We are a small flight-research group, and we want to show that helium and wings can share the work of lifting a light cargo craft. Before anyone pays for a full-size freighter we need one flying demonstrator: a two-seat winged hybrid airship that rolls along a runway, takes off like an aeroplane and lands on its own wheels. It need not hover. We build one, for our own use, and our crew will service it and change it between trials.

It lives in an existing hangar and flies by day in calm weather. It sometimes stands outside, tied down. The pilot works the flying controls by hand.

Our workshop builds tube-and-fabric light aircraft. Its jigs take welded frames up to 6.5 m long; anything longer must be joined on the hangar floor. We have no curing oven, and no furnace to heat-treat a frame after welding.

| Need | Target or limit |
|---|---|
| Number built | 1 a year |
| Crew | 2, of 95 kg each |
| Share of take-off weight carried by helium | at least 25% |
| Empty mass, rigged and painted | at most 1,050 kg |
| Lift-off speed, both seats filled | at most 90 km/h |
| Hangar | floor 42 m long; door 17 m wide, 7 m high |
| Landing | 2 m/s sink |
| Parked, tied down | 10 m/s wind on the beam |
| Pilot's force that the controls must bear | stick 300 N fore and aft, 200 N sideways; pedals 900 N |
| Electrical supply | 12 V |
| Instruments | standard 2 1/4 and 3 1/8 inch panel units |
| Materials and bought units | about US$180,000, labour aside |

The designer's answer:

**How much gas, how much wing**

I start with the weight. I allow 950 kg for the rigged craft, 190 kg for two people and 35 kg for fuel: 1,175 kg. Helium lifts about 1.04 kg per cubic metre, so floating all of it takes over 1,100 m³. A round hull of 6.5 m by 41 m, the most that the hangar allows, holds about 900 m³ once its ends taper. I settle on 360 m³ of cells. Filled to 96%, they lift 360 kg, or 31%.

The air must carry the other 815 kg, 8.0 kN. Lift area times coefficient adds up to about 28 m²: wings 11, hull 9.3, canards 2.8, and 2.4 each from the tailplane and the fairings behind the propellers. Lift-off is then at √(2 × 8,000 / (1.225 × 28)) = 21.6 m/s, or 78 km/h.

That needs a hull angle of 4.5 degrees, and the lower fins touch the ground at 5.1. I can't rotate a 36 m craft like an aeroplane, so I set the wings at 8 degrees to the hull. They work at 12.5 degrees while the hull stays nearly level.

Drag at that speed is about 3.2 kN (8.5 m² of drag area, plus 0.8 kN that comes with the lift). Two 75 kW engines on 1.75 m propellers should give about 4 kN. Through a 2.64:1 gearbox, each turns its propeller at 2,460 rpm with up to 290 N·m.

**A 32 m backbone from 6 m pieces**

Wings, engines, wheels and crew all load the hull at points. A pressure-stiffened bag would need a keel for that anyway, so I use a rigid spine and let the gas cells and cover be plain cloth. Carbon girders would be lighter, but they need moulds and an oven for a single craft. Sawn 6061 tube, TIG-welded, suits the shop and the budget. Without a furnace the metal beside each weld stays soft, and I size for that.

The spine is a triangular lattice of 50 mm chords, 640 mm apart, so only 554 mm deep. Deepening it over its whole length would cost tube everywhere. Instead a tower stands on it amidships, inside the hull, and twelve aramid stays run from its head to the ridge chord. At the tower the stays pull about 3.1 m above the spine's centre, over five times the lattice's own depth. Chord walls go from 5 mm at the wing to 1.2 mm at the nose. The spine splits into seven welded sections, the longest 5.81 m, with four M10 bolts in each chord flange.

Fourteen ribs of thin square tube give the hull its shape. Longerons lap each other inside the ribs, so four sawn lengths serve all thirteen bays. Ten cells lie in pairs beside the spine. One large cell would lose all its gas through one tear. Sixty-four cloth tabs tie the cells to outriggers from the spine, at 360 × 9.81 / 64 = 55 N each on average. The belly is open ahead of the wing and between its trusses, which leaves the fill valves of the eight front cells in reach.

**Wings, engines and wheels on one set of trusses**

Two trusses 1.1 m apart pass through the spine and carry wings, engines and tank; a third, behind them, takes the main legs. The engines stand between hull and wing, 4,525 mm from the middle, where the propeller tips clear the hull by 257 mm. Further in they would soon touch it; further out they lengthen the trusses.

The price is heat: the silencer's end is only 66 mm from the wing's root rib, and polyester cloth doesn't survive that. A 0.8 mm stainless shield stands on 25 mm standoffs at each rib that faces an engine, with the propeller's stream on both its faces.

Each wing hangs on four M12 bolts and two lift struts, so it comes off for repairs or changes. At 2.8 kN of lift the struts take about 2.1 kN of it. They slope at only 15 degrees, so together they pull 2.1 / sin 15° = 8 kN.

For a landing at 2 m/s the landing gear must absorb ½ × 1,175 × 2² = 2.35 kJ. Two bought oleo struts, 190 mm of stroke from 3.2 to 8 kN, take about 2 × 5.6 × 0.19 = 2.1 kJ, and the tyres take the rest. But air moving with the hull adds about a tonne (1.225 × π × half-width², summed along the hull), which makes it 4.35 kJ. So larger struts must be worked out, and the axle, legs, gear truss and spine rechecked under their load. The wheel stands 101 mm outside its socket, so the axle bends under 8 kN × 101 mm = 808 N·m, which is 305 MPa in a 30 mm shaft. That calls for quenched and tempered steel. One axle suits all three wheels.

The cockpit is a tandem frame under the spine, of welded S355 tube: the nose wheel's shocks enter here, and steel keeps its strength beside a weld. It hangs on six bolts, with wires to steady it. The middle pair locates it, and the others sit in slots with about 4 mm of play each way, so a frame that welding has pulled a little long or short still fits.

**Steering by hand**

Sheathed push-pull cables need no pulleys or tensioning along the hull, and one cable works both ways. Those for the canards and the tail run through the spine. The grip's middle is about 575 mm above the stick's pivot, so 300 N gives about 170 N·m for elevator and canards together. 200 N sideways gives 115 N·m, but the ailerons swing 25 degrees for the stick's 15, so the pair gets only 69 N·m. The pedals give 900 N × 0.25 m = 225 N·m for four rudder halves and the nose wheel. I estimate 150 N·m for full elevator alone at flying speed, so the pilot won't get full throw on everything. Weights don't balance air loads, so the elevator, rudders and ailerons need geared balance tabs, sized for full throw at flying speed. The tail frame must then be rechecked, since full throw loads it harder than the pilot can now.

Surfaces turn on bronze bushes, the canards and the nose fork on acetal. The stops are at the stick and the pedals, so an over-eager foot loads steel beside the pilot and spares the rudders' hinges.

**Building it once**

At one craft a year every process must work without dies. Tube is sawn, notched or rolled; sheet is laser-cut; cloth is cut from flat patterns. One fin panel also serves as half a tailplane. Engines, wheels, oleo struts, seats and instruments are bought.

Each aluminium frame is welded before any cloth or plastic goes on it. The widest ribs (6.8 m), the elevator (8.0 m) and the wing trusses (9.3 m) are too long for the 6.5 m jigs, so their halves are joined on the hangar floor. The spine is bolted up first, then come tower, trusses, ribs from the front aft, nose and tail frame. Cockpit, tank and wheels follow, then the cells, the cover, the tail surfaces, canards, wings and engines. Throttle cables, fuel hoses and wiring follow the front truss out to the engines. Aft of the wing the keel seam is laced, and opens to reach the valves there.

**Against the brief**

- Number built: met. No piece needs a press tool; the plastic wing tips are vacuum-formed over plugs.
- Crew: met in the seats, missed on the floor. Each seat stands on two steel bars, at about 36 MPa under 95 kg, and the floor rails that carry the bars between the posts see about 91 MPa with both seats filled. The floor sheet between the seats and ahead of the front one is not for standing on: it is 1.2 mm thick, over gaps of up to 640 mm, and would fold. Someone will step there, so it needs a stiffer tread on extra bars, tested under 95 kg. The floor rails need a thicker wall too. With one seat filled and 95 kg on one rail, midway between the posts, that rail bears 932 × 1.22 / 4 + 47 = 331 N·m, or about 318 MPa in its 1.5 mm wall, which is close to the steel's 355.
- Helium share: 31% by estimate; to be confirmed by weighing.
- Empty mass: about 950 kg by estimate (870 kg of pieces, the rest rigging and paint); to be weighed.
- Lift-off: 78 km/h by estimate; to be tested. Only 0.6 degrees of hull angle remain before the fins touch. Over 16 m from wheel to fin that is 0.17 m, less than the oleo stroke, so the lower fins and rudders must be shortened to clear the ground with the new struts and the tyres pressed in.
- Hangar: met. 36.6 m long on a floor of 42 m; 15.0 m over the wing tips and 6.2 m high, for a door of 17 m by 7 m.
- Landing: not met as drawn; to be tested after the changes. At the rated landing and tail loads the post above the tower and the bows of the last ribs may take a small set beside their welds. They only shape the cover, but need thicker walls.
- Parked wind: to be tested, with ropes at the nose hub and both main legs. Untied, filled and empty of crew, it may lift a wheel at about 7.5 m/s. So a trolley weighted to 300 kg is roped to each main leg whenever the ground ropes are off, until the craft taxis in calm air. A main wheel carries at most half of the 625 kg that rest on the ground, so 10 m/s calls for up to ((10 / 7.5)² − 1) × 625 / 2 = 243 kg there. Two people aboard raise the limit only to 7.5 × √(815 / 625) = 8.6 m/s at best.
- Pilot's forces: to be tested on the ground, surface by surface. Full throw at flying speed is not available as drawn; with the tabs it is to be tested.
- Supply: met, 12 V from a battery and two alternators.
- Instruments: met for the 3 1/8 inch units, with 80 mm holes. Holes of 57 mm would be 0.15 mm under a full 2 1/4 inch, so those are 57.5 mm; the fit of those units is to be tested.
- Cost: not costed. Stock tube, shared pieces and bought units serve it, but the whole list must be priced against the US$180,000 before release.

The model that follows has none of the changes listed here yet. Next:

1. Size and redraw oleo struts, tabs, fins, floor and its rails, rib tubes and the post above the tower, and recheck the axle, legs, gear truss, spine and tail frame, then price the whole list; release waits for these.
2. Build the trolleys before the first roll-out.

design.py (build123d, millimetres) builds the pieces and their assembly, and ends with product, the parts list, where each made piece names the folder of its shop programs. Part 1 of 5:

FILE: design.py
"""Dynalifter prototype: a two-seat winged hybrid airship on a cable-stayed spine."""
import functools
import math
from contextlib import contextmanager

from build123d import *


# Sizes are in the ship's frame: x to port, y aft from the nose, z up from the hull's axis.
NOSE_HEIGHT, GROUND_ANGLE = 3100, 1.75

# Hull stations: y, half width, height above the axis, depth below it, fullness of the underside and, at the nose, of the crown
HUB_STATION = (30, 110, 110, 110, 2, 2)
NOSE_HOOPS = [(280, 570, 600, 225, 2, 2.2), (570, 945, 910, 305, 2, 2.2), (840, 1210, 1210, 380, 1.9, 2.2), (1150, 1465, 1500, 460, 1.9, 2.2)]
RIBS = dict(enumerate([
    (2900, 2330, 2300, 930, 3.2), (4880, 2690, 2830, 1080, 3.3), (7320, 2990, 3260, 1210, 3.3),
    *[(y, 3380, 3400, 1300, 3.3) for y in (9760, 12200, 14640, 17080)], (20020, 3200, 3180, 1300, 3.3),
    (21960, 3100, 3050, 1210, 3.3), (24400, 2880, 2830, 1080, 3.3), (26840, 2640, 2650, 930, 3.1), (29280, 2350, 2300, 720, 2.8),
    (31720, 1700, 1820, 610, 2.7), (34160, 850, 900, 340, 2.2)], 1))
MIDDLE_BODY = range(4, 8)  # these ribs are alike
TAIL_HOOP = (35642, 200, 155, 155, 2)
CROWN_FULLNESS = 1.8
# Directions, from level, in which the flats of a section face
UPPER_FACETS, LOWER_FACETS = tuple(range(0, 91, 9)), (0, 15, 32, 50, 66, 78, 85, 90)
UPPER_END_FACETS, LOWER_END_FACETS = tuple(range(0, 91, 15)), (0, 30, 52, 68, 80, 90)
COVER, HEM, FOLD_WIDTH = 0.18, 40, 55  # cloth curves in folds with narrow flats between them
BELLY_MOUTH, BELLY_OPENING, KEEL_SEAM, OPEN_BAYS, WING_BAY = 2600, 3000, 1, range(1, 7), 7
# Skirts that hang from the edges of the belly's opening: their bays, and the corners (y, z, radius) of their hems
SKIRTS = {"Fore": (OPEN_BAYS[:1], [(2960, -915, 0), (3400, -1030, 2500), (4100, -1090, 6000), (4820, -1165, 0)]),
          "Main": (OPEN_BAYS[1:], [(4825, -1165, 0), (5500, -1210, 6000), (6350, -1310, 9000), (7320, -1365, 9000), (8600, -1385, 6000), (9760, -1320, 3000), (11000, -1380, 6000),
                                   (12200, -1310, 3000), (13400, -1370, 6000), (14640, -1310, 3000), (15500, -1390, 9000), (16600, -1470, 2000), (17020, -1430, 0)])}
SKIRT_SEAM, SKIRT_NOTCH = 3, (60, 6)
STRINGER_ANGLES, STRINGER_BEND, STRINGER_BOW = (90, 66, 42, 19, 0, -18, -32, -52, -90), 300, 20
HUB_D, HUB_RIM, HUB_BOSS, CLIP, CLIP_LENGTH, CLIP_GAP, SPLICE = 240, 8, 40, ("angle", 15, 15, 1.5), 28, 2.5, 2
# Flats on whose middles the lengthwise seams run, and the first rib of each seam
SEAM_CORD, SEAMS = 5, [("upper", 0, 1), *[("upper", facet, 8) for facet in (18, 36, 54, 72)], *[("lower", facet, 8) for facet in (32, 66, 85)]]
# Longerons lap each other inside the ribs, so that four lengths serve all bays
LONGERON, LONGERON_LENGTHS, LONGERON_ANGLES, SHOULDER_FACET = ("box", 18, 18, 0.7), (2120, 2530, 2660, 3030), (87, 48, 4, -25), 54

# Stock: kind, width, height, wall
CHORD_D, DIAGONAL_D, AFT_DIAGONAL_D = 50, 22, 24
STRUT, BELLY_STRUT, LONG_BELLY_STRUT, END_STRUT = ("tube", 32, 32, 0.9), ("tube", 22, 22, 1.5), ("tube", 25, 25, 1.5), ("tube", 32, 32, 2)
RIB_TUBE, HOOP_TUBE, STRINGER = ("box", 25, 25, 0.8), ("box", 20, 20, 1), ("box", 16, 16, 0.8)
OUTRIGGER_RISE = 17  # over the open belly, outriggers and cells rise at this angle from the keel

# Stations at which loads enter the spine
CANARD_Y, CAGE_POSTS, WING_SPARS, MAIN_GEAR_Y = 4000, (14340, 15560, 16780), (17390, 18490), 19870

# Spine, a triangular lattice whose walls thin toward its ends
# For each length: the nodes of its keel chords, and the walls of its ridge chord, its keel chords and its diagonals. Two lengths make a bolted section.
BAY, SPINE_SIDE, KEEL_Z, NODE_GAP, HEAD_GAP = 2440, 640, -340, 35, 5
SPINE = dict(enumerate([
    ((1220, 2610), 1.2, 1.2, 1), ((2610, CANARD_Y, 5480), 1.2, 1.2, 1),
    ((5480, 6700, 7920), 1.5, 1.5, 1), ((7920, 9140, 10360), 2.5, 1.5, 1),
    ((10360, 11580, 12800), 3, 2, 1), ((12800, *CAGE_POSTS[:2], 16170), 4.5, 2.5, 1.5),
    ((16170, CAGE_POSTS[2], *WING_SPARS, MAIN_GEAR_Y, 20610), 5, 3.5, 2.5), ((20610, 21350), 3.5, 3.5, 2.5),
    ((21350, 22570, 23790), 3, 2.5, 1.5), ((23790, 25010, 26230), 2.5, 2, 1.5),
    ((26230, 27450, 28670), 2, 1.5, 1.5), ((28670, 29890, 31110), 1.5, 1.5, 1.5),
    ((31110, 32330, 33550), 1.5, 1.5, 1.5)], 1))
SPINE_START, SPINE_END, SPINE_R, CHORD_R = SPINE[1][0][0], SPINE[len(SPINE)][0][-1], SPINE_SIDE / math.sqrt(3), CHORD_D / 2
SPINE_Z = KEEL_Z + SPINE_R / 2
RIDGE_Z, KEEL_CHORD = SPINE_Z + SPINE_R, Vector(SPINE_SIDE / 2, 0, KEEL_Z)
FLANGE, FLANGE_HOLE, FLANGE_BOLTS = 12, 10.2, [(x, y) for x in (-43, 43) for y in (-16, 16)]
PANEL_WALLS = {610: 2.5, 1100: 3, 1380: 5, 1480: 1.5}  # panels of these lengths have one diagonal each; those beside the main gear bear the landing

# Gas cells, in pairs
# For each: its first and last rib, its gaps to those ribs and to the spine's side, its floor's height over the outriggers' axes, and the first flat above its flank
CELLS = dict(enumerate([dict(zip(("ribs", "gap", "spine", "floor", "facet"), row)) for row in (
    ((1, 2), 50, 80, 200, 27), ((2, 4), 70, 75, 17, 27), ((4, 7), 50, 80, 17, 27), ((7, 10), 50, 75, 76, 9), ((10, 13), 50, 80, 17, 27))], 1))
CELL_CLOTH, CELL_WALL, CELL_FLAP, CELL_LEAN, CELL_SEAM, CROWN_FOLD, CORNER_FOLD = 0.12, 50, 40, 26, 45, 350, 32
SEAM_LAP, TAB, TAB_HEIGHT, TAB_RING = 25, 1, 330, 34
OVAL_EYE = [(24.2, 0, 19.7), (0, 24.2, 14.3), (-24.2, 0, 19.7), (0, -24.2, 14.3)]  # for a tab that leans on its outrigger
VALVE_BORE, VALVE_AT, VENT_AT = 80, (220, 700), (200, 160)

# Hanks of handling line: x, top, width, height, turns
HANKS, LINE, HANK_AHEAD, HANK_SPREAD = [(410, -665, 340, 530, 6), (1280, -670, 230, 510, 6), (2100, -700, 130, 200, 3)], 10, 110, 0.25

# Stay tower, which stands in a rib's plane so that its side stays pass between two cells; its other stays end at nodes of the ridge
TOWER, TOWER_RIB, TOWER_TOP, TOWER_HEAD, TANG = ("tube", 45, 45, 3), 7, 2900, 100, 4
STAY_STATIONS = (3305, 8530, 13570, 23180, 28060, 32940)
# Side stays run from a spreader on the wing truss to the canards' station and to the aft end of the spine
SPREADER_X, SIDE_STAY_ENDS, SIDE_TANG, SIDE_TANG_EYE = 3200, (CANARD_Y, SPINE_END - 100), 8, 55
TURNBUCKLES = {8: (TANG, 3, 200, 130), 12: (SIDE_TANG, 5, 260, 380)}  # gap and cheek of the jaw, length, grams
LUG, LUG_FOOT, LUG_EYE = 6, 40, 15  # the lugs of the lighter wires
END_STAYS = {1: SPINE_START + 100, 13: SPINE_END - 220}  # these ribs are stayed to the spine's ends, and hold the others upright through the longerons

# Wing truss and landing gear, of square tube
TOP_BOOM, LOW_BOOM, WEB, LEG = ("box", 50, 50, 2), ("box", 40, 40, 2), ("box", 30, 30, 1.2), ("box", 80, 80, 4.5)
TRUSS_END, TRUSS_POST, TRUSS_FOOT, END_POST = 4625, 4445, -1060, ("box", 40, 40, 3)
WING_Z = KEEL_Z + CHORD_R + TOP_BOOM[2] / 2
WEB_START, WEB_GAP, WEBS = 370, 50, {"Wing": (5, 765, 2, 1.2), "Gear": (2, 805, 2.5, 2.5)}  # number and run of the diagonals, wall of the booms and of the diagonals
PAD, PAD_LENGTH, PAD_WIDTH = 6, 60, 34  # under the wire lugs on the booms
TIE_DOWN_Z = -1500  # a lug on each main leg, above the oleo strut, for a rope to a ground anchor
MAIN_LEG_X, SIDE_STAY_Z, DRAG_STAY_Z, NOSE_GEAR_Y = 2100, -1830, -1990, 14700
OLEO_STROKE, OLEO_FOOT, OLEO_COLLAR, OLEO_LENGTH, OLEO_BOLTS, OLEO_EAR = 190, 35, 10, 420, (370, 400), 10
TYRE_D, TYRE_WIDTH, RIM_D, HUB_WIDTH = 445, 150, 152, 90  # 6.00-6
AXLE_D, AXLE_GRIP, BEARING_D, BEARING_WIDTH = 30, 230, 55, 13  # bearing 6006
FORK_BAR, FORK_HEIGHT, STEM, HEAD_TUBE, HEAD_LENGTH, STEER = ("rect", 14, 60, 0), 254, ("tube", 50, 50, 3), ("tube", 65, 65, 3.5), 320, 30
BUSH_SEAT, BUSH_LENGTH, BUSH_RIM = 60, 26, 4

# Power units
ENGINE_X, ENGINE_BEARER, ENGINE_BED, ENGINE_PLATE, MOUNT_HEIGHT = 4525, ("box", 40, 100, 1.5), 6, 8, 20
MOUNT_D, MOUNT_SPIGOT, MOUNT_SLEEVE, REBOUND_RING, SNUBBER = 50, 30, 16, 15, 3
MOUNTS, ENGINE_FEET = [(x, y) for x in (-110, 110) for y in (-190, 190)], [(x, y) for x in (-60, 60) for y in (-80, 80)]
SHAFT_Z, SHAFT_Y, SHAFT_FLANGE, PROPELLER_D, PROPELLER_PITCH, PROPELLER_HUB = 175, -300, 12, 1750, 1150, 50
PROPELLER_BOLTS = [(p.position.X, p.position.Y) for p in PolarLocations(37.5, 6)]  # six M8 on a 75 mm circle
TANK, TANK_NECK, TANK_Z, TANK_END, TANK_BOLT, PUMP_X = ("tube", 250, 250, 1.5), 50, -880, 3, 105, 235

# Wings and canards, along x: leading and trailing tube (y, stock), corners of the upper and the lower surface (y, distance from the chord),
# ribs' x, holes in a rib (y, z, d), cover's root x at the front and at the back, length and wall of the tip
TRUSS_DEPTH, WING_INCIDENCE, WING_CHORD = WING_SPARS[1] - WING_SPARS[0], 8, 1750
SPAR_PITCH, SPAR_RISE = TRUSS_DEPTH / math.cos(math.radians(WING_INCIDENCE)), TRUSS_DEPTH / 2 * math.tan(math.radians(WING_INCIDENCE))
CANARD_SECTION = [(-110, 44), (30, 58), (280, 44)]
FOILS = {"Wing": dict(tubes=[(0, ("tube", 50, 50, 2)), (WING_CHORD, ("tube", 50, 50, 1))], upper=[(30, 80), (150, 155), (340, 202), (600, 212), (1000, 170)], lower=[(200, 42)], ribs=(176, 779, 1382, 1985, 2588),
                      holes=[(SPAR_PITCH, 0, CHORD_D), (150, 55, 130), (340, 78, 180), (560, 85, 190), (780, 78, 175), (980, 70, 140), (1240, 46, 105), (1400, 32, 75), (1530, 20, 50)], root=(176, 176), tip=(300, 1.7)),
         "Canard": dict(tubes=[(-180, ("tube", 25, 25, 1)), (620, ("tube", 12, 12, 1))], upper=CANARD_SECTION, lower=CANARD_SECTION, ribs=(304, 770, 1236, 1702, 2168),
                        holes=[(0, 0, CHORD_D + 0.1), (-90, 0, 55), (100, 0, 75), (210, 0, 65), (320, 0, 45)], root=(20, 290), tip=(190, 1))}
FOIL_RIB, TIP_PLATE, GLUE_LINE = 1, 1, 0.1
# Between hull and engine, cloth is drawn over ribs on the truss's top booms: their x, and its corners (y, z, radius) from the front boom's axis
FAIRING_RIBS, FAIRING = (3385, 3760, 4135), [(-25, -22, 0), (-25, 130, 60), (200, 210, 300), (450, 215, 500), (750, 170, 500), (TRUSS_DEPTH + 25, 50, 20), (TRUSS_DEPTH + 25, -22, 0)]
RIB_CAP, CAP_WIDTH, COVER_LAP, SPAR_WRAP = 0.8, 25, 30, 65
# A heat shield stands on each rib that faces an engine: its sheet, its screws (y, z) from the front spar's axis, and on a fairing that point's height over the boom's axis
SHIELD, SHIELD_SCREWS, SHIELD_RISE = 0.8, [(30, 50), (160, 135), (280, 165), (460, 170), (675, 140), *[(y, 15) for y in (70, 235, 450, 675)]], 25
STANDOFF, STANDOFF_D = 25, 7.1  # self-clinching, M4
SPAR_ROOT, WING_PINS, WING_PIN_HOLE, WING_LUG, WING_SHIM = 5, (45, 110), 12.2, 6, 2.5
LIFT_STRUT_X, STRUT_LUG, STRUT_EYE, STRUT_INSET, STRUT_SLEEVE = 1910, 100, 38, 5, 14
CANARD_ROOT, CANARD_DROOP, CANARD_INCIDENCE, CANARD_OPENING, CANARD_THROW = (2530, CANARD_Y, -45), 12, 5, 70, 15
CANARD_SPAR, CANARD_BEAM = ("tube", 50, 50, 4), ("box", 60, 160, 1.5)
CANARD_BEARINGS, CANARD_BLOCK, BLOCK_BOLTS = {"outer": -220, "inner": -720}, 20, (60, 92)
COLLAR, HORN, HORN_ARM, LEVER_TIP, END_PLAY, TUBE_PLAY, LEAD_IN = 24, 4, 130, 12, 0.6, 0.5, 1

# Flat surfaces; x from the hinge line, y along it: gap to the spar, the spar's width, its root, the far corners at root and tip, ribs, hinges,
# corners of the white tip, and on the fins the station of the bracing wires and the x of the upright tape
FIXED_GAP, MOVING_GAP, PANEL_DEPTH, PANEL_TUBE, THROW = 18, 25, 25, 15, 25
PANELS = {"Fin": dict(gap=FIXED_GAP, spar=40, start=25, root=(1900, 25), tip=(720, 2380), ribs=(620, 1210, 1800), hinges=(200, 1230, 2260), cap=[(720, 55, 100), (540, 470, 260), (220, 510, 600)], wires=1750, post=1080),
          "Rudder": dict(gap=MOVING_GAP, spar=50, start=80, root=(915, 290), tip=(915, 2380), ribs=(620, 1210, 1800), hinges=(200, 1230, 2260), cap=[(915, 390, 200), (450, 510, 900)]),
          "Lower fin": dict(gap=FIXED_GAP, spar=40, start=25, root=(1900, 25), tip=(1640, 780), ribs=(400,), hinges=(340, 700), cap=[(1640, 75, 70), (1250, 270, 500)], wires=720, post=1080),
          "Lower rudder": dict(gap=MOVING_GAP, spar=25, start=270, root=(880, 70), tip=(880, 780), ribs=(400,), hinges=(340, 700), cap=[(880, 85, 70), (300, 270, 500)]),
          "Aileron": dict(gap=MOVING_GAP, spar=25, start=156, root=(420, 156), tip=(420, 2590), ribs=(768, 1373, 1978), hinges=(320, 1400, 2480), cap=None)}
PANELS["Elevator"] = dict(PANELS["Rudder"], root=(915, 520))  # cut back to clear both rudders at any throw
HINGE_FORK, HINGE_EYE, HINGE_BUSH, RIB_TAPE = ("channel", 30, 30, 3), ("rect", 20, 20, 0), 23, 30
ELEVATOR_TUBE, ELEVATOR_ARM, TRIM_ARM = ("box", 50, 40, 2), 145, 110
TAIL_HINGE_Y, FIN_X, FIN_CANT, LOWER_FIN_CANT = 35700, 1130, 9, 4
TAIL_SPAR, TAIL_BOOM, TAIL_STRUT, TAIL_STAY = ("box", 70, 40, 4), ("tube", CHORD_D, CHORD_D, 3), ("box", 30, 30, 1.5), ("tube", 25, 25, 2)
TAIL_SPARS = (RIBS[14][0] + SPLICE + (RIB_TUBE[2] + TAIL_SPAR[2]) / 2, TAIL_HINGE_Y - FIXED_GAP - TAIL_SPAR[2] / 2)

# Cockpit: a tandem frame under the spine, whose floor rises aft from the nose wheel
CAGE, POST, UPRIGHT, STEERING_BEAM, BOLTED_BAR = ("box", 25, 25, 1.2), ("box", 25, 25, 1.5), ("box", 25, 50, 2), ("box", 50, 80, 2), ("box", 25, 25, 2)
CAGE_X, CAGE_RAIL, CAGE_PIN, CAGE_LUG, CAGE_SHIM, CAGE_SLEEVE = 337.5, -1350, -410, 10, 2, 16
STEERING_Y, STEERING_Z, PEDAL_BAR_Z = NOSE_GEAR_Y + (HEAD_TUBE[1] + STEERING_BEAM[1]) / 2, -2040, -1875
# What stands on the floor is placed in the floor's own frame: y along it from the pedal bar, z from the axes of its rails
FLOOR_RAKE, FLOOR_SHEET, FLOOR_FRONT, FLOOR_BACK, FRONT_BAR_Y, PEDAL_Z, RAIL_OVERHANG = 15, 1.2, 220, 2000, -415, 80, 20
FLOOR, DECK = Pos(0, STEERING_Y, PEDAL_BAR_Z) * Rot(FLOOR_RAKE, 0, 0) * Pos(0, 0, -PEDAL_Z), CAGE[2] / 2 + FLOOR_SHEET
PEDAL_REACH, PEDAL_SPRING_X, PEDAL_X, PEDAL_STOP_X = 157.5, 90, 250, 210
STICK_Y, STICK_RISE, STICK_LENGTH, YOKE, PITCH_THROW, ROLL_THROW = 570, 40, 650, 32, 25, 15
STICK_KNEE, STICK_CRANK, STICK_BEND = 250, 20, 100
STICK, TORQUE_TUBE, STICK_BOX, STICK_FOOT, STICK_BOLT = ("tube", 25, 25, 2.5), ("tube", 30, 30, 4), ("box", 90, 130, 5), 5, (60, 85)
SEATS, SEAT_BOLTS = (920, 1760), [(x, y) for x in (-170, 170) for y in (0, 200)]
LEVERS, LEVER_Y = {"port throttle": ("Throttle", 445), "starboard throttle": ("Throttle", 400), "brake lever": ("Brake", -400)}, SEATS[0] + 100
BATTERY_Y, DASH_Y, DASH_Z, DASH = WING_SPARS[0] - 60, 14920, -1090, 2
ROLL_ARM_HALF, ROLL_PIN_X, ROLL_SPRING_ARM = 24, 12, 95
SPRINGS = {"Pedal": (2, 16, 48, 130, PEDAL_REACH + MOVING_GAP), "Stick": (2, 24, 28, 255, CAGE_X - CAGE[1] / 2 - ROLL_ARM_HALF), "Trim": (3.5, 26, 64, 275, 410)}  # wire, outside, coils, free and fitted length
# Panel units: their hole, and their places in the upper and the lower row
UPPER_ROW, LOWER_ROW, GAUGE_PITCH, GAUGE_CIRCLES = -90, -190, 66, {57.5: 66.7, 80: 88.9}
GAUGES = {"Airspeed indicator": (80, [(-90, UPPER_ROW)]), "Altimeter": (80, [(0, UPPER_ROW)]), "Compass": (80, [(90, UPPER_ROW)]),
          **{name: (57.5, [(k * GAUGE_PITCH, row) for k in columns]) for name, row, *columns in (
              ("Tachometer", UPPER_ROW, -3, 3), ("Vent control", UPPER_ROW, -4, 4), ("Ignition switch", LOWER_ROW, -4), ("Fuel shut-off", LOWER_ROW, -3), ("Radio", LOWER_ROW, -2),
              ("Helium gauge", LOWER_ROW, -1, 1), ("Fuel gauge", LOWER_ROW, 0), ("Pump switch", LOWER_ROW, 2), ("Breaker unit", LOWER_ROW, 3), ("Master switch", LOWER_ROW, 4))}}

# Push-pull cables, each with a swivel fitting and a rod end of its own at both ends
CONDUIT, CONDUIT_HOLE, ROD_LENGTH, ANCHOR, BRACKET = 9, 12.5, 330, ("box", 30, 30, 3), ("box", 70, 30, 3)
ROD_BALL, ROD_SHANK = 9, 30
RUDDER_LOOP, ROLL_LOOP, STEERING_LOOP = (0, -240, 240), (200, 0, 260), (15, -265, -135)  # from a fitting to the far corner of the loop that its conduit makes
STICK_ARMS, STICK_CONDUIT_X = {"elevator": ELEVATOR_ARM, "canard": 175}, (STICK[1] + ROD_BALL) / 2
# On the rudder bar: the arm of each cable, the x of its fitting, and whether it lies above or below
PEDAL_CONDUITS, PEDAL_CONDUIT_Z = {"upper rudder": (HORN_ARM, 120, 1), "lower rudder": (HORN_ARM, 120, -1), "nose steering": (175, 170, -1)}, 24
# Arms at which a cable's stroke gives an aileron, a canard or the nose wheel its whole throw
SHORT_ARM, CANARD_ARM, TILLER_ARM = (round(arm * math.sin(math.radians(control)) / math.sin(math.radians(throw))) for arm, control, throw in (
    (HORN_ARM, ROLL_THROW, THROW), (STICK_ARMS["canard"], PITCH_THROW, CANARD_THROW), (PEDAL_CONDUITS["nose steering"][0], THROW, STEER)))

ALLOY, SHEET_ALLOY, STEEL, AXLE_STEEL, BRONZE, ACETAL = "aluminium 6061-T6", "aluminium 5052-H32", "structural steel S355", "alloy steel 42CrMo4", "phosphor bronze", "acetal (POM)"
BARE, WHITE, BLUE, NAVY, GREY = "aluminium", "#f4f4f6 paint", "#1a2fb4 paint", "#101c70 paint", "#c4c6c0 paint"
WHITE_PLASTIC, BLACK, RED, LEAD = "#f4f4f6 plastic", "black plastic", "red plastic", "grey plastic"
WHITE_CLOTH, BLUE_CLOTH, NAVY_CLOTH, CELL_FINISH, SEAM_FINISH = "#f4f4f6 fabric", "#1a2fb4 fabric", "#101c70 fabric", "#f4f4f6 fabric", "#dcdde0 fabric"
CEMENT_FACES = "the faces to which cloth is cemented"

X, Y, Z, ORIGIN = Vector(1, 0, 0), Vector(0, 1, 0), Vector(0, 0, 1), Vector(0, 0, 0)
SHIP = Pos(0, 0, NOSE_HEIGHT) * Rot(-GROUND_ANGLE, 0, 0)
HERE, LEVEL, LENGTHWISE = Location(), Rot(90, 0, 0), Rot(0, 0, 90)
SIDES, HANDS = {"port": 1, "starboard": -1}, {"port": "left", "starboard": "right"}
ON_BASE, UNDER_TOP = (Align.CENTER, Align.CENTER, Align.MIN), (Align.CENTER, Align.CENTER, Align.MAX)


# ---------------------------------------------------------------- Basic forms
# Each form keeps the sizes that it was built from in .sizes. A piece that serves on both sides of the ship
# is symmetric about its own XZ plane, or about that of .middle.

def sin(angle):
    return math.sin(math.radians(angle))


def cos(angle):
    return math.cos(math.radians(angle))


def tan(angle):
    return math.tan(math.radians(angle))


def tangent(outside, centre, r, hand):
    """Where a line from a point of the XY plane touches a circle; hand 1 is anticlockwise from the point."""
    ray = Vector(outside) - Vector(centre)
    return Vector(centre) + ray.normalized().rotate(Axis.Z, hand * math.degrees(math.acos(r / ray.length))) * r


def piece(name, material=None, finish=None, masked=None, **entry):
    """Gives the piece that a function builds its name and its line in the list of pieces. masked: the faces that its coat leaves bare."""
    def named(make):
        @functools.cache
        def build(*args):
            part = make(*args)
            part.label, part.masked = name.format(*args), masked
            words = {"material": material, "finish": getattr(part, "colour", finish), "threads": getattr(part, "threads", None), "grams": getattr(part, "grams", None), **entry}
            part.entry = {k: v.format(*args) if isinstance(v, str) else v for k, v in words.items() if v}
            if "bought" not in entry:
                part.entry["folder"] = part.label.lower().replace(" ", "_").replace(".", "_")
            return part
        return build
    return named


def stock_section(stock):
    kind, w, h, wall = stock
    with BuildSketch() as section:
        if kind == "tube":
            Circle(w / 2)
            Circle(w / 2 - wall, mode=Mode.SUBTRACT)
        elif kind == "channel":
            Rectangle(w, h, align=(Align.CENTER, Align.MIN))
            with Locations((0, wall)):
                Rectangle(w - 2 * wall, h, align=(Align.CENTER, Align.MIN), mode=Mode.SUBTRACT)
        elif kind == "angle":
            Polygon((0, 0), (w, 0), (w, wall), (wall, wall), (wall, h), (0, h), align=None)
        else:
            Rectangle(w, h)
            if wall:
                Rectangle(w - 2 * wall, h - 2 * wall, mode=Mode.SUBTRACT)
    return section.sketch


def cut_length(stock, length, start=Z, end=Z, holes=(), cope=0, end_cope=0):
    """Stock along z. start, end: normals of the cuts; holes: (z or point, direction, d); cope: a saddle for a tube of that diameter, whose axis lies in the YZ plane, parallel to that cut."""
    first, last = (round((math.sqrt(d ** 2 - min(stock[1], 0.8 * d) ** 2) / 2 + 1) / abs(cut.Z)) if d else 0 for d, cut in ((cope, start), (end_cope, end)))
    holes = [(Vector(at) if isinstance(at, tuple) else Z * at, way, d) for at, way, d in [*holes, (0, start.cross(X), cope), (length, end.cross(X), end_cope)] if d]
    with BuildPart() as bar:
        extrude(Pos(0, 0, -3 * stock[1]) * stock_section(stock), length + 6 * stock[1])
        split(bisect_by=Plane((0, 0, first), z_dir=start * math.copysign(1, start.Z)), keep=Keep.TOP)
        split(bisect_by=Plane((0, 0, length - last), z_dir=end * math.copysign(1, end.Z)), keep=Keep.BOTTOM)
        for at, way, d in holes:
            with Locations(Plane(at, z_dir=way)):
                Cylinder(d / 2, 6 * max(stock[1:3]), mode=Mode.SUBTRACT)
    bar.part.sizes = dict(stock=stock, first=first, last=length - last, start=start, end=end, holes=holes, cope=cope)
    return bar.part


def strut(stock, foot, head, start=None, end=None, across=Y, **features):
    """A length from foot to head, cut to lie on faces with the normals start and end. Its place in the frame is .seat."""
    foot, head = Vector(foot), Vector(head)
    seat = Plane(foot, x_dir=across.cross(head - foot), z_dir=head - foot)
    cuts = [Z if n is None else Vector(n.dot(seat.x_dir), n.dot(seat.y_dir), n.dot(seat.z_dir)) for n in (start, end)]
    part = cut_length(stock, (head - foot).length, *cuts, **features)
    part.seat = seat.location
    return part


def corners(points, radii):
    """For each corner of a line in the XY plane: where its arc begins, its centre, and its angle (positive to the left)."""
    arcs = []
    for before, at, after, r in zip(points, points[1:], points[2:], radii):
        u, v = (Vector(at) - Vector(before)).normalized(), (Vector(after) - Vector(at)).normalized()
        angle = math.degrees(math.atan2(u.cross(v).Z, u.dot(v)))
        begin = Vector(at) - u * r * tan(abs(angle) / 2)
        arcs.append((begin, begin + Z.cross(u) * math.copysign(r, angle), angle))
    return arcs


def rounded_line(points, radii):
    with BuildLine() as line:
        last = Vector(points[0])
        for begin, centre, angle in corners(points, radii):
            Line(last, begin)
            middle, last = (centre + (begin - centre).rotate(Axis.Z, a) for a in (angle / 2, angle))
            if (last - begin).length > 1e-6:
                ThreePointArc(begin, middle, last)
        Line(last, points[-1])
    return line.wire()


def bent_tube(stock, points, radii, holes=()):
    """Tube or bar whose centre line runs through points of the XY plane, with a radius at each corner. holes: (point, direction, d)."""
    way = Vector(points[1]) - Vector(points[0])
    with BuildPart() as tube:
        sweep(Plane(points[0], x_dir=Z.cross(way), z_dir=way) * stock_section(stock), rounded_line(points, radii))
        for at, along, d in holes:
            with Locations(Plane(at, z_dir=along)):
                Cylinder(d / 2, 2 * stock[1], mode=Mode.SUBTRACT)
    tube.part.sizes, tube.part.middle = dict(stock=stock, points=points, radii=radii, holes=holes), LEVEL
    return tube.part


def outline(points):
    """A flat face with corners (x, y) or (x, y, radius)."""
    flat, radii = [Vector(*p[:2]) for p in points], [p[2] if len(p) > 2 else 0 for p in points]
    (begin, _, _), = corners([flat[-1], *flat[:2]], radii)
    (end, _, _), = corners([flat[0], *flat[:-3:-1]], radii[-1:])
    seam = (begin + end) / 2
    return Face(rounded_line([seam, *flat, seam], radii))


def rectangle(x0, y0, x1, y1, r=0):
    return [(x0, y0, r), (x1, y0, r), (x1, y1, r), (x0, y1, r)]


def inset(line, by):
    """A line of corners (x, y, radius), moved to its left."""
    points = [Vector(*p[:2]) for p in line]
    ways = [(b - a).normalized() for a, b in zip(points, points[1:])]
    moved = []
    for at, (_, _, r), u, v in zip(points, line, ways[:1] + ways, ways + ways[-1:]):
        at += Z.cross(u + v) * (by / (1 + u.dot(v)))
        moved.append((at.X, at.Y, r and r - by * math.copysign(1, u.cross(v).Z)))
    return moved


def plate(points, thickness, holes=(), windows=()):
    """Sheet on z = 0, with holes (x, y, d) and windows."""
    with BuildPart() as sheet:
        extrude(outline(points), thickness, dir=Z)
        for window in windows:
            extrude(outline(window), thickness, dir=Z, mode=Mode.SUBTRACT)
        for x, y, d in holes:
            with Locations((x, y, 0)):
                Cylinder(d / 2, 3 * thickness, mode=Mode.SUBTRACT)
    sheet.part.sizes, sheet.part.middle = dict(thickness=thickness, holes=holes), Pos(0, 0, thickness / 2) * LEVEL
    return sheet.part


def fold_radii(angles, rooms, width=FOLD_WIDTH):
    """As round as the room at each corner allows."""
    return [math.floor(min(space / tan(angle / 2), width / math.radians(min(angle, 18)) ** 2)) for angle, space in zip(angles, rooms)]


def room(rail, i, j):
    """The part of the edge from corner i toward corner j that the fold at i may take; ends and the crown stay straight."""
    crown = abs(rail[i].X + rail[j].X) < 1e-6
    edge = (rail[j] - rail[i]) / (1 + crown)
    return edge * (max(0.6, 1 - 40 / edge.length) if crown or j in (0, len(rail) - 1) else 0.48)


def folded(*runs, radii=None, fold=FOLD_WIDTH):
    """Cloth stretched between rails with parallel edges, as strips: flats, and a round fold at each corner.
    runs: pairs of rails, each going on in the last flat of the one before. A strip is its lines (fore point, aft point, normal), its angle and its radius."""
    strips, last = [], None
    for fore, aft in runs:
        normals = [(b - a).cross(c - a).normalized() for a, b, c in zip(fore, aft, fore[1:])]
        angles = [n.get_angle(m) for n, m in zip(normals, normals[1:])]
        rooms = [[room(rail, i, j) for j in (i - 1, i + 1) for rail in (fore, aft)] for i in range(1, len(normals))]
        widths = [[e.cross((b - a).normalized()).length for e in edges] for edges, a, b in zip(rooms, fore[1:], aft[1:])]
        last = last or (fore[0], aft[0], normals[0])
        for i, (n, m, angle, radius) in enumerate(zip(normals, normals[1:], angles, radii or fold_radii(angles, map(min, widths), fold)), 1):
            a, b, c, d = (e * (radius * tan(angle / 2) / width) for e, width in zip(rooms[i - 1], widths[i - 1]))
            begin, end = (fore[i] + a, aft[i] + b, n), (fore[i] + c, aft[i] + d, m)
            strips += [([last, begin], 0, 0), ([begin, (fore[i], aft[i], (n + m) / (1 + n.dot(m))), end], angle, radius)]
            last = end
    return [*strips, ([last, (fore[-1], aft[-1], normals[-1])], 0, 0)]


def swept(strips):
    """A thin solid. For each strip: its two or three sections, whose corners run along one face and back along the other, and the fold's angle at each corner."""
    def flat(points):
        return Face(Wire.make_polygon(points))

    skin = [flat([end[k], end[k + 1], end[-k - 2], end[-k - 1]][i:i + 3] + [end[k]] * (i > 0)) for end in (strips[0][0][0], strips[-1][0][-1]) for k in range(len(end) // 2 - 1) for i in (0, 2)]
    for sections, angles in strips:
        rims = list(zip(zip(*sections), angles))
        for pair in zip(rims, rims[1:] + rims[:1]):
            if angles[0]:
                skin.append(Face.make_surface_from_curves(*(Edge.make_bezier(*rim, weights=[1, cos(angle / 2), 1]) for rim, angle in pair)))
            else:
                skin.append(flat([*pair[0][0], *pair[1][0][::-1]]))
    with BuildPart() as band:
        add(Solid(Shell(skin)), clean=False)
    return band.part


def cloth(strips, holes=(), thickness=COVER):
    """A panel of these strips. holes: (point, d, length of a slot along the folds) in the flats."""
    holes = [(at, d, length, min((lines for lines, angle, _ in strips if not angle), key=lambda lines: abs((at - lines[0][0]).dot(lines[0][2])))) for at, d, length in holes]
    half = thickness / 2
    whole = swept([([[a - n * half, b - n * half, b + n * half, a + n * half] for a, b, n in lines], [angle] * 4) for lines, angle, _ in strips])
    with BuildPart() as panel:
        add(whole, clean=False)
        for at, d, length, ((a, b, n), _) in holes:
            with BuildSketch(Plane(at, x_dir=b - a, z_dir=n)):
                if length:
                    SlotCenterToCenter(length, d)
                else:
                    Circle(d / 2)
            extrude(amount=5, both=True, mode=Mode.SUBTRACT)
    panel.part.sizes = dict(thickness=thickness, strips=strips, holes=holes)
    return panel.part


def turned(profile, bore=0, holes=()):
    """A round piece about z; profile: (diameter, z) along its outside; holes: (z, direction, d) across it."""
    with BuildPart() as round_piece:
        with BuildSketch(Plane.XZ):
            Polygon((bore / 2, profile[0][1]), *[(d / 2, z) for d, z in profile], (bore / 2, profile[-1][1]), align=None)
        revolve(axis=Axis.Z)
        for z, way, d in holes:
            with Locations(Plane((0, 0, z), z_dir=way)):
                Cylinder(d / 2, 2 * max(profile)[0], mode=Mode.SUBTRACT)
    round_piece.part.sizes = dict(profile=profile, bore=bore, holes=[(Z * z, way, d) for z, way, d in holes])
    return round_piece.part


# ---------------------------------------------------------------- Screws and nuts

PITCHES = {4: 0.7, 6: 1, 8: 1.25, 10: 1.5, 20: 2.5}
HEADS = {4: 7, 5: 8.5, 6: 10, 8: 13, 10: 16, 12: 18}
NUTS = {4: (7, 5), 5: (8, 6.2), 6: (10, 7), 8: (13, 9.2), 12: (18, 14.4), 20: (30, 24)}
WASHERS = {10: (10.5, 20, CAGE_SHIM), 12: (13, 24, WING_SHIM), 20: (21, 37, 3)}


def tapped(d, mouths, way, depth):
    """The tapped holes of a bought unit."""
    return [{"male": False, "d": d, "pitch": PITCHES[d], "from": list(at), "to": list(Vector(at) + way * depth)} for at in mouths]


@piece("Screw M{0}x{1}", bought="ISO4762 M{0}x{1}")
def make_screw(d, length):
    with BuildPart() as screw:
        Cylinder(HEADS[d] / 2, d, align=ON_BASE)
        Cylinder(d / 2, length, align=UNDER_TOP)
        with BuildSketch(Plane.XY.offset(d)):
            RegularPolygon(0.4 * d, 6, major_radius=False)
        extrude(amount=-d / 2, mode=Mode.SUBTRACT)
    return screw.part


def hexagon(d, flats, height):
    with BuildPart() as nut:
        with BuildSketch():
            RegularPolygon(flats / 2, 6, major_radius=False)
            Circle(d / 2, mode=Mode.SUBTRACT)
        extrude(amount=height)
    return nut.part


@piece("Lock nut M{0}", bought="ISO7040 M{0}")
def make_lock_nut(d):
    return hexagon(d, *NUTS[d])


@piece("Washer M{0}", bought="ISO7089 M{0}")
def make_washer(d):
    bore, outside, thickness = WASHERS[d]
    return turned([(outside, 0), (outside, thickness)], bore)


@piece("Flange bolt M10x{0}", "bolt steel 23MnB4", "zinc steel", bought="hexagon flange bolt DIN 6921 M10x{0}, class 8.8")
def make_flange_bolt(length):
    with BuildPart() as flange_bolt:
        add(hexagon(5, 15, 9.5))
        add(turned([(10, -length), (10, 0), (22, 0), (22, 2), (10, 2), (10, 9.5)]))
    flange_bolt.part.threads = [{"male": True, "d": 10, "pitch": 1.5, "from": [0, 0, 26 - length], "to": [0, 0, -length]}]
    return flange_bolt.part


@piece("Flange nut", "bolt steel 23MnB4", "zinc steel", bought="self-locking flange nut DIN 6927 M10", threads=tapped(10, [(0, 0, 0)], Z, 11))
def make_flange_nut():
    with BuildPart() as nut:
        add(hexagon(10, 15, 11))
        add(turned([(22, 0), (22, 2)], bore=10))
    return nut.part


# ---------------------------------------------------------------- Spine

def triangle(r):
    return [(r * sin(a), r * cos(a)) for a in (0, 120, 240)]


def chord_ends(length):
    nodes = SPINE[length][0]
    return nodes[0] + FLANGE * (length % 2), nodes[-1] - FLANGE * (length % 2 == 0 or length == len(SPINE))


@piece("Spine chord {0}x{1:g}", ALLOY, BARE)
def make_spine_chord(length, wall):
    return cut_length(("tube", CHORD_D, CHORD_D, wall), length)


@piece("Spine flange", ALLOY, BARE)
def make_spine_flange():
    """It is warmed before the thinner chord is welded to it, and its middle hole vents the chord."""
    x, y = (half + 16 for half in FLANGE_BOLTS[-1])
    return plate(rectangle(-x, -y, x, y, 16), FLANGE, [*[(*at, FLANGE_HOLE) for at in FLANGE_BOLTS], (0, 0, 16)])


@piece("Spine diagonal {0}x{1:g}", ALLOY, BARE)
def make_spine_diagonal(panel, wall):
    """Rises from beside a node to the middle of the panel on the next chord. The wider one bears the twist from the fins."""
    d = AFT_DIAGONAL_D if (panel, wall) == (BAY / 2, SPINE[len(SPINE)][2]) else DIAGONAL_D
    return strut(("tube", d, d, wall), (0, NODE_GAP, 0), (0, panel / 2 - HEAD_GAP, SPINE_SIDE), Z, Z, cope=CHORD_D, end_cope=CHORD_D)


@piece("Spine tie", ALLOY, BARE)
def make_spine_tie():
    return cut_length(("tube", DIAGONAL_D, DIAGONAL_D, 2), SPINE_SIDE, cope=CHORD_D, end_cope=CHORD_D)


@piece("Nose hub", ALLOY, BARE)
def make_nose_hub():
    """The stringers lie on its rim, and the mooring line goes through its boss."""
    return turned([(HUB_D, 0), (HUB_D, HUB_RIM), (HUB_BOSS, HUB_RIM), (HUB_BOSS, 32), (HUB_BOSS - 12, 38)], bore=16)


@piece("Nose strut {0}", ALLOY, BARE)
def make_nose_strut(level):
    k = ("upper", "lower").index(level)
    (x, z), (u, v) = triangle(SPINE_R)[k], triangle(45)[k]
    return strut(END_STRUT, (u, HUB_STATION[0], v), (x, SPINE_START, SPINE_Z + z), Y, Y, across=Vector(SPINE_Z + z - v, 0, u - x))


# ---------------------------------------------------------------- Ribs, hoops and stringers

def flats(a, h, fullness, facets, out=0):
    """The flats round a quarter of a section: the direction in which each faces, and its distance from the axis."""
    q = fullness / (fullness - 1)
    return [(cos(f), sin(f), ((a * cos(f)) ** q + (h * sin(f)) ** q) ** (1 / q) + out) for f in facets]


def meet(lines):
    """The corner between each flat and the next."""
    return [((p * t - r * s) / (c * t - e * s), (c * r - e * p) / (c * t - e * s)) for (c, s, p), (e, t, r) in zip(lines, lines[1:])]


def quarter(a, h, fullness, facets, out):
    """Corners round a quarter of a section, from its widest line to its middle."""
    return [(a + out, 0), *meet(flats(a, h, fullness, facets, out)), (0, h + out)]


def arch(station, level, whole=True, end=False, out=0):
    """The upper or lower line of a station as (x, z), from port to starboard or to the middle."""
    a, height, depth, fullness, crown = (*station, CROWN_FULLNESS)[1:6]
    if level == "upper":
        half = quarter(a, height, crown, UPPER_END_FACETS if end else UPPER_FACETS, out)
    else:
        half = [(x, -z) for x, z in quarter(a, depth, fullness, LOWER_END_FACETS if end else LOWER_FACETS, out)]
    return half[:-1] + [(-x, z) for x, z in half[-2::-1]] if whole else half


def rail_radii(rail):
    angles = [(b - a).get_angle(c - b) for a, b, c in zip(rail, rail[1:], rail[2:])]
    return fold_radii(angles, [min(room(rail, i, j).length for j in (i - 1, i + 1)) for i in range(1, len(rail) - 1)])


def bow(station, level, whole):
    """Centre line of a rolled bow: its corners and their radii."""
    rail = [Vector(p) for p in arch(station, level, whole)]
    return rail, rail_radii(rail)


@functools.cache
def bow_face(station, level, out):
    """Points along the face of a bow that lies out beyond its centre line."""
    rail, radii = bow(station, level, station not in RIBS.values())
    points = [rail[0] + X * out]
    for (begin, centre, angle), r in zip(corners(rail, radii), radii):
        points += [centre + (begin - centre).rotate(Axis.Z, angle * k / 24) * (1 + out / r) for k in range(25)]
    port = [(p.X, p.Y) for p in points if p.X > 0]
    return [(port[0][0], -math.copysign(30, port[1][1])), *port, (-30, port[-1][1])]


def reach(station, level, out, angle, aside):
    """How far that face lies along a line at this angle, which passes the axis aside to its left."""
    seen = [(x * cos(angle) + z * sin(angle), z * cos(angle) - x * sin(angle) - aside) for x, z in bow_face(station, level, out)]
    return max(u + (p - u) * v / (v - q) for (u, v), (p, q) in zip(seen, seen[1:]) if v * q <= 0 and v != q)


def twin(rib):
    """The rib whose pieces this one shares."""
    return MIDDLE_BODY[0] if rib in MIDDLE_BODY else rib


@piece("Rib {0} {1} bow", ALLOY, BARE)
def make_rib_bow(rib, level):
    """The crowns of the first three ribs bear the hull's lift."""
    return bent_tube((*RIB_TUBE[:3], 1.2) if rib <= 3 and level == "upper" else RIB_TUBE, *bow(RIBS[rib], level, False))


@piece("Nose hoop {0} {1}", "aluminium 6061-T4", BARE)
def make_nose_hoop(hoop, level):
    return bent_tube(HOOP_TUBE, *bow(NOSE_HOOPS[hoop - 1], level, True))


@piece("King post {0}", ALLOY, BARE)
def make_king_post(rib):
    foot, cope = (TOWER_TOP + TOP_BOOM[2], 0) if rib == TOWER_RIB else (RIDGE_Z, CHORD_D)
    return strut(STRUT, (0, 0, foot), (0, 0, RIBS[rib][2] - RIB_TUBE[1] / 2 - SPLICE), cope=cope)


@piece("Splice plate", ALLOY, BARE)
def make_splice_plate():
    """Caps a king post and lies under the joint of two bows"""
    return plate(rectangle(-35, -14, 35, 14, 3), SPLICE)


def outrigger_slope(rib):
    return OUTRIGGER_RISE if rib in OPEN_BAYS else 0


def outrigger_bow(rib):
    return "upper" if outrigger_slope(rib) else "lower"


def facing(angle):
    """To port, and so many degrees up."""
    return Vector(cos(angle), 0, sin(angle))


def outrigger_end(rib, rise):
    """Where a line that runs so far above an outrigger's axis meets the rib."""
    slope = outrigger_slope(rib)
    aside_by = KEEL_CHORD.dot(facing(slope + 90)) + rise
    return facing(slope) * reach(RIBS[rib], outrigger_bow(rib), -RIB_TUBE[1] / 2, slope, aside_by) + facing(slope + 90) * aside_by


@piece("Outrigger {0}", ALLOY, BARE)
def make_outrigger(rib):
    high, low = (outrigger_end(rib, s * STRUT[1] / 2) for s in (1, -1))
    return strut(STRUT, KEEL_CHORD, (high + low) / 2, end=Y.cross(high - low), cope=CHORD_D)


@piece("Belly strut {0}", ALLOY, BARE)
def make_belly_strut(depth):
    return strut(LONG_BELLY_STRUT if depth == RIBS[MIDDLE_BODY[0]][3] else BELLY_STRUT, KEEL_CHORD, (40, 0, RIB_TUBE[1] / 2 - depth), end=Z, cope=CHORD_D)


def on_flat(rib, level, facet, out=0):
    """The middle of a flat of a rib's port bows, so far outside their centre line, and the way that it faces."""
    k, line = (UPPER_FACETS if level == "upper" else LOWER_FACETS).index(facet), arch(RIBS[rib], level, whole=False)
    (x, z), (u, v) = line[k + (facet == 90)], line[k + (facet > 0)]
    normal = Vector(cos(facet), 0, sin(facet) * (1 if level == "upper" else -1))
    return Vector((x + u) / 2, RIBS[rib][0], (z + v) / 2) + normal * out, normal


def longeron_line(bay, angle):
    """Where its axis passes two ribs, just inside their edges; x is the distance from the hull's axis."""
    half, clip_side = LONGERON[1] / 2, math.copysign(LONGERON[2] / 2, angle)
    fore, aft = (Vector(min(reach(RIBS[rib], stringer_level(angle), -RIB_TUBE[1] / 2 - 0.5, angle, s * clip_side) for s in (-3, 1)), RIBS[rib][0]) for rib in (bay, bay + 1))
    way = (aft - fore).normalized()
    return [rest - X * (half + abs(way.X) * RIB_TUBE[2] / 2) / way.Y for rest in (fore, aft)]


@piece("Longeron {0}", ALLOY, BARE)
def make_longeron(length):
    return strut(LONGERON, Z * -length / 2, Z * length / 2)


def wire_lug():
    half, top = LUG_FOOT / 2, LUG_EYE + 13
    return plate([(-half, 0), (half, 0), (10, top, 9), (-10, top, 9)], LUG, [(0, LUG_EYE, 6.5)])


@piece("Wire lug", ALLOY, BARE)
def make_wire_lug():
    return wire_lug()


@piece("Cockpit wire lug", STEEL, GREY)
def make_steel_lug():
    return wire_lug()


def stringer_level(angle):
    return "upper" if angle >= 0 else "lower"


@piece("Nose stringer {0}", ALLOY, BARE)
def make_nose_stringer(number):
    """Rests on the hub's rim and passes just over the front edges of the hoops and, after a shallow bow, of the first rib; x is the distance from the axis."""
    angle, half = STRINGER_ANGLES[number - 1], STRINGER[1] / 2
    rests = [Vector(HUB_D / 2, HUB_STATION[0] - HUB_RIM)]
    midway = tuple((a + b) / 2 for a, b in zip(NOSE_HOOPS[-1], (*RIBS[1], CROWN_FULLNESS)))
    for station, size in [*[(hoop, HOOP_TUBE[1]) for hoop in NOSE_HOOPS], (midway, 2 * STRINGER_BOW), (RIBS[1], RIB_TUBE[1])]:
        rests.append(Vector(max(reach(station, stringer_level(angle), size / 2 + CLIP_GAP, angle, s) for s in (-half, 0, half)), station[0] - size / 2))
    ways, points = [(b - a).normalized() for a, b in zip(rests, rests[1:])], []
    for at, u, v in zip(rests[1:], ways, ways[1:]):
        crest = math.copysign(STRINGER_BEND / cos(u.get_angle(v) / 2) - STRINGER_BEND, u.cross(v).Z)
        points.append(at + (u + v).normalized().cross(Z) * (half + crest))
    on_hub = tangent(points[0], rests[0], half, -1)
    return bent_tube(STRINGER, [on_hub - (points[0] - on_hub).normalized() * STRINGER[1], *points, rests[-1] + ways[-1] * 25 + ways[-1].cross(Z) * half], [STRINGER_BEND] * len(points))


@piece("Stringer clip", ALLOY, BARE)
def make_stringer_clip():
    """Lies on the face of a hoop or rib, beside the stringer or longeron that crosses it"""
    clip = cut_length(CLIP, CLIP_LENGTH)
    clip.middle = Rot(0, 0, 45)
    return clip


# ---------------------------------------------------------------- Cover
# The hull's panels and hems form one skin outside the ribs. At the nose, hoops and stringers stand outside as battens.

NOSE_FRAMES = [(HUB_STATION, 0), *[(hoop, HOOP_TUBE[2]) for hoop in NOSE_HOOPS], (RIBS[1], RIB_TUBE[2])]
HULL_FRAMES = [*[(rib, RIB_TUBE[2]) for rib in RIBS.values()], (TAIL_HOOP, 0)]
SKIN, SKIN_FOLD = (RIB_TUBE[1] - COVER + GLUE_LINE) / 2, 50  # the skin folds a little tighter than the bows, and so stays outside them


def rails(frames, bay, level, end=False, out=0):
    """The lines on the back of one frame and the front of the next, between which a panel lies."""
    return [[Vector(x, station[0] + way * (width / 2 + COVER * bool(width) + GLUE_LINE), z) for x, z in arch(station, level, end=end, out=out)] for (station, width), way in zip(frames[bay - 1:], (1, -1))]

def band(frames, bay, opening, out=0):
    """Strips from the port edge of an opening in the belly, over the top, to its starboard edge. The opening narrows toward the first rib."""
    port = []
    for rail in rails(frames, bay, "lower", out=out):
        *outer, inner = rail[:len(LOWER_FACETS) + (opening == KEEL_SEAM)]
        half = (min(opening, BELLY_MOUTH) if inner.Y < RIBS[1][0] + HEM else opening) / 2
        port.append([*outer, inner + (outer[-1] - inner) * ((half - inner.X) / (outer[-1].X - inner.X))])
    return folded([rail[::-1] for rail in port], rails(frames, bay, "upper", out=out), [[Vector(-p.X, p.Y, p.Z) for p in rail] for rail in port], fold=SKIN_FOLD)


def rib_hem(rib):
    bays = [bay for bay in (rib - 1, rib) if 0 < bay < len(RIBS)]
    strips = []
    for panels in zip(*(band(HULL_FRAMES, bay, BELLY_OPENING if rib <= WING_BAY else KEEL_SEAM, SKIN) for bay in bays)):
        sections = []
        for lines in zip(*(panel[0] for panel in panels)):
            (a, b, n), (c, d, m) = lines[0], lines[-1]
            fore = [(b + (a - b).normalized() * HEM, n), (b, n)] if rib > 1 else [(c - Y * RIB_TUBE[2], m)]
            aft = [(c, m), (c + (d - c).normalized() * HEM, m)] if rib < len(RIBS) else [(b + Y * RIB_TUBE[2], n)]
            sections.append([p + out * COVER / 2 for p, out in fore + aft] + [p + out * COVER * 1.5 for p, out in (fore + aft)[::-1]])
        angles = [panels[0][1]] * len(fore) + [panels[-1][1]] * len(aft)
        strips.append((sections, angles + angles[::-1]))
    return swept(strips)


@piece("Rib hem tape", "fabric", SEAM_FINISH, bought="polyester bias tape 105 mm, 200 m from the roll")
def make_rib_hem_tape():
    """A length is cemented round the outside of each rib and laced to it, and sewn to the panels that it laps; the lacing is not drawn"""
    return Part([rib_hem(rib).solid() for rib in RIBS])


def edge_hem(panel, edge, lap=HEM, flap=HOOP_TUBE[1] / 2 - 1):
    """A tape that laps the inside of a panel's edge and turns in beyond it."""
    t = panel.sizes["thickness"]

    def section(a, b, n):
        at, along, away = (a, (b - a).normalized(), Y) if edge == "fore" else (b, (a - b).normalized(), -Y)
        face = at - away * (t + GLUE_LINE)
        heel, crook = (p - along * ((p - face).dot(away) - gap) / along.dot(away) for p, gap in ((at - n * t / 2, 0), (at - n * t * 1.5, t)))
        toe, tip = heel - Vector(n.X, 0, n.Z).normalized() * flap, heel + along * lap
        return [tip, heel, toe, toe + away * t, crook, tip - n * t]

    return swept([([section(*line) for line in lines], [angle] * 6) for lines, angle, _ in panel.sizes["strips"]])


@piece("Nose cap {0}", "fabric", WHITE_CLOTH)
def make_nose_cap(level):
    """It is left open on the starboard side, to reach the hub."""
    return cloth(folded([rail[:-2] for rail in rails(NOSE_FRAMES, 1, level, True, CLIP_GAP - HOOP_TUBE[1] / 2)]))


@piece("Nose cover {0}", "fabric", WHITE_CLOTH)
def make_nose_cover(number):
    return cloth(band(NOSE_FRAMES, number + 1, KEEL_SEAM))


@piece("Hull cover {0}", "fabric", WHITE_CLOTH)
def make_hull_cover(bay):
    """The canards' spars pass through the first. At the wing, only the top is covered."""
    if bay == WING_BAY:
        return cloth(folded(rails(HULL_FRAMES, bay, "upper", out=SKIN), fold=SKIN_FOLD))
    x, y, z = CANARD_ROOT
    holes = [(Vector(s * (x + SKIN), y, z - SKIN * tan(CANARD_DROOP)), CANARD_OPENING, 0) for s in SIDES.values() if bay == 1]
    return cloth(band(HULL_FRAMES, bay, BELLY_OPENING if bay in OPEN_BAYS else KEEL_SEAM, SKIN), holes)


def belly_edge(bay):
    """The line on the outside of a panel along which the port skirt is sewn."""
    fore, aft, normal = band(HULL_FRAMES, bay, BELLY_OPENING, SKIN)[0][0][0]
    return [at + normal * COVER / 2 + normal.cross(Y) * SKIRT_SEAM for at in (fore, aft)]


@piece("{0} skirt", "fabric", WHITE_CLOTH)
def make_skirt(which):
    """The slack edge of the cover. It is notched where it passes a rib's hem."""
    (bays, hem), (aside_by, depth), top = SKIRTS[which], SKIRT_NOTCH, []
    for bay in bays:
        fore, aft = belly_edge(bay)
        first, last = (fore + (aft - fore) * ((y - fore.Y) / (aft.Y - fore.Y)) for y in (RIBS[bay][0] + aside_by, RIBS[bay + 1][0] - aside_by))
        top += [first - Z * depth, first, last, last - Z * depth]
    run = Vector(top[-1].X - top[0].X, top[-1].Y - top[0].Y).normalized()
    plane = Plane((top[0].X, top[0].Y, 0), x_dir=run, z_dir=run.cross(Z))
    front = [(hem[0][0], top[0].Z, 0), (top[0].Y, top[0].Z, 0)] * (which == "Main")
    skirt = plate([((y - top[0].Y) / run.Y, z, r) for y, z, r in [*front, *[(p.Y, p.Z, 0) for p in top[1:-1]], *hem[::-1]]], COVER)
    skirt.seat = plane.location
    return skirt


@piece("Tail cover {0}", "fabric", WHITE_CLOTH)
def make_tail_cover(level):
    """The tailplane passes between the upper and the lower panel."""
    fore, aft = rails(HULL_FRAMES, len(RIBS), level, True)
    lift = Z * (TAIL_SPAR[1] / 2 + COVER) * (1 if level == "upper" else -1)
    return cloth(folded([[fore[0] + lift, *fore[1:-1], fore[-1] + lift], [p + lift for p in aft]]))


@piece("Edge hem tape", "fabric", WHITE_CLOTH, bought="polyester bias tape 50 mm, 65 m from the roll")
def make_edge_hem_tape():
    """At nose and tail, a length is sewn under each panel's edge, and cemented and laced to the frame; the lacing is not drawn"""
    levels, both, last = ("upper", "lower"), ("fore", "aft"), len(NOSE_HOOPS)
    edges = [(make_nose_cap(level), "aft") for level in levels] + [(make_tail_cover(level), edge) for level in levels for edge in both]
    edges += [(make_nose_cover(k), edge) for k in range(1, last + 1) for edge in both]
    return Part([edge_hem(*pair).solid() for pair in edges])


# ---------------------------------------------------------------- Gas cells

def cell_section(cell, rib):
    """Corners (x, z, radius) of a port cell at a rib: up its flank, over the crown, down its wall, past the spine and out along its floor."""
    c, slope, (_, a, height, _, _) = CELLS[cell], cell_slope(cell), RIBS[rib]
    below, *crown = flats(a, height, CROWN_FULLNESS, UPPER_FACETS[UPPER_FACETS.index(c["facet"]) - 1:-1], -c["gap"])
    (x, z), = meet([below, crown[0]])
    flank = min(x * cos(slope) + z * sin(slope), outrigger_end(twin(rib) if slope else rib, 0).dot(facing(slope)) - c["gap"])
    inner = [(cos(angle), sin(angle), KEEL_CHORD.dot(facing(angle)) + gap) for angle, gap in ((CELL_LEAN, c["spine"]), (slope + 90, c["floor"]))]
    sides = [(cos(slope), sin(slope), flank), *crown, (1, 0, CELL_WALL), *inner]
    return [(x, z, CROWN_FOLD if 0 < k < len(crown) else CORNER_FOLD) for k, (x, z) in enumerate(meet(sides + sides[:1]))]


def cell_slope(cell):
    return outrigger_slope(CELLS[cell]["ribs"][0])


def cell_rails(cell):
    """The corners of a port cell at its fore and its aft edge."""
    return [[Vector(x, RIBS[rib][0] + way * CELL_FLAP, z) for x, z, _ in cell_section(cell, rib)] for rib, way in zip(CELLS[cell]["ribs"], (1, -1))]


def cell_face(cell, corner):
    """The middle plane of the flat that follows this corner, facing out."""
    fore, aft = cell_rails(cell)
    return Plane(fore[corner], z_dir=(aft[corner] - fore[corner]).cross(fore[corner + 1] - fore[corner]))


def cell_seam(cell):
    """The corner before the lengthwise seam, and the seam's two ends."""
    corner = UPPER_FACETS.index(CELL_SEAM) - UPPER_FACETS.index(CELLS[cell]["facet"])
    return corner, [(rail[corner] + rail[corner + 1]) / 2 for rail in cell_rails(cell)]


def vent_place(cell):
    """High on the inner wall, where the gas presses most."""
    fore, aft = (rail[-4] for rail in cell_rails(cell))
    return fore + (aft - fore) * (VENT_AT[0] / (aft.Y - fore.Y)) - Z * VENT_AT[1]


def valve_place(cell):
    """In the floor, with z into the cell."""
    up, out = facing(cell_slope(cell) + 90), facing(cell_slope(cell))
    return seat(KEEL_CHORD + up * CELLS[cell]["floor"] + out * VALVE_AT[0] + Y * (RIBS[CELLS[cell]["ribs"][0]][0] + VALVE_AT[1]), up, out)


def to_side(points, side):
    """Points of the port side, or their mirror images in the reverse order."""
    return [Vector(SIDES[side] * p.X, p.Y, p.Z) for p in points][::SIDES[side]]


@piece("Cell {0} {1} body", "fabric", CELL_FINISH)
def make_cell_body(cell, side):
    """One panel goes all round, from seam to seam."""
    (corner, seam), gap = cell_seam(cell), facing(CELL_SEAM + 90) * KEEL_SEAM / 2
    edges = [to_side([at + gap, *rail[corner + 1:], *rail[:corner + 1], at - gap], side) for at, rail in zip(seam, cell_rails(cell))]
    radii = [r for _, _, r in cell_section(cell, CELLS[cell]["ribs"][0])]
    holes = [(at, VALVE_BORE, 0) for at in to_side([vent_place(cell), valve_place(cell).position], side)]
    return cloth(folded(edges, radii=(radii[corner + 1:] + radii[:corner + 1])[::SIDES[side]]), holes, CELL_CLOTH)


@piece("Cell {0} {1} end", "fabric", CELL_FINISH)
def make_cell_end(cell, end):
    return plate(cell_section(cell, CELLS[cell]["ribs"][end == "aft"]), CELL_CLOTH)


@piece("Cell seam tape", "fabric", CELL_FINISH, bought="gas-tight hot-melt seam tape 50 mm, 280 m from the roll")
def make_cell_tape():
    """A length closes the seam of each body, and two join it to its ends."""
    tapes, lap = [], facing(CELL_SEAM + 90) * SEAM_LAP
    for cell in CELLS:
        corner, seam = cell_seam(cell)
        over = cell_face(cell, corner).z_dir * CELL_CLOTH
        for side in SIDES:
            tapes += [edge_hem(make_cell_body(cell, side), edge, SEAM_LAP, SEAM_LAP) for edge in ("fore", "aft")]
            tapes.append(cloth(folded([to_side([at + over - lap, at + over + lap], side) for at in seam]), thickness=CELL_CLOTH))
    return Part([tape.solid() for tape in tapes])


@piece("Load tab {0}", "fabric", CELL_FINISH)
def make_load_tab(loop):
    """Its fan is bonded flat to a cell's side, and its tail is sewn into a tight loop round an outrigger and cemented against sliding; the loop is drawn as a flat ring"""
    r, eye = TAB_RING, dict(windows=[OVAL_EYE]) if loop == "oval" else dict(holes=[(0, 0, STRUT[1] + GLUE_LINE)])
    return plate([(-r, -r, r - 5), (r + 10, -r, 30), (CELL_FLAP + 220, TAB_HEIGHT, 30), (CELL_FLAP + 5, TAB_HEIGHT, 30), (CELL_FLAP + 5, 75, 30), (-r, r - 10, 20)], TAB, **eye)


@piece("Gas valve", ALLOY, BARE, bought="helium fill and relief valve 80 mm, 30 Pa, with a gauge port", grams=350)
def make_gas_valve():
    return turned([(20, -70), (20, -40), (100, -40), (100, -4), (170, -4), (170, 0), (VALVE_BORE - 1, 0), (VALVE_BORE - 1, 6)], bore=14)


@piece("Vent valve", ALLOY, BARE, bought="helium vent valve 80 mm, shut by a spring and opened by a Bowden cable", grams=220)
def make_vent_valve():
    return turned([(100, -30), (100, -4), (170, -4), (170, 0), (VALVE_BORE - 1, 0), (VALVE_BORE - 1, 6)], bore=14)


# ---------------------------------------------------------------- Tower, wing truss and tank

@piece("Tower", ALLOY, BARE)
def make_tower():
    return strut(TOWER, (0, 0, RIDGE_Z), (0, 0, TOWER_TOP), cope=CHORD_D)


@piece("Tower head", ALLOY, BARE)
def make_tower_head():
    return cut_length((*TOP_BOOM[:3], 5), TOWER_HEAD)


TOWER_EYES, TANG_EYE = [(s * (TOWER_HEAD / 2 + 25), s * z) for s in (-1, 1) for z in (-28, 0, 28)], 45


@piece("Tower tang", ALLOY, BARE)
def make_tower_tang():
    return plate(rectangle(-TOWER_HEAD / 2 - 45, -45, TOWER_HEAD / 2 + 45, 45, 10), TANG, [(*eye, 8.5) for eye in TOWER_EYES])
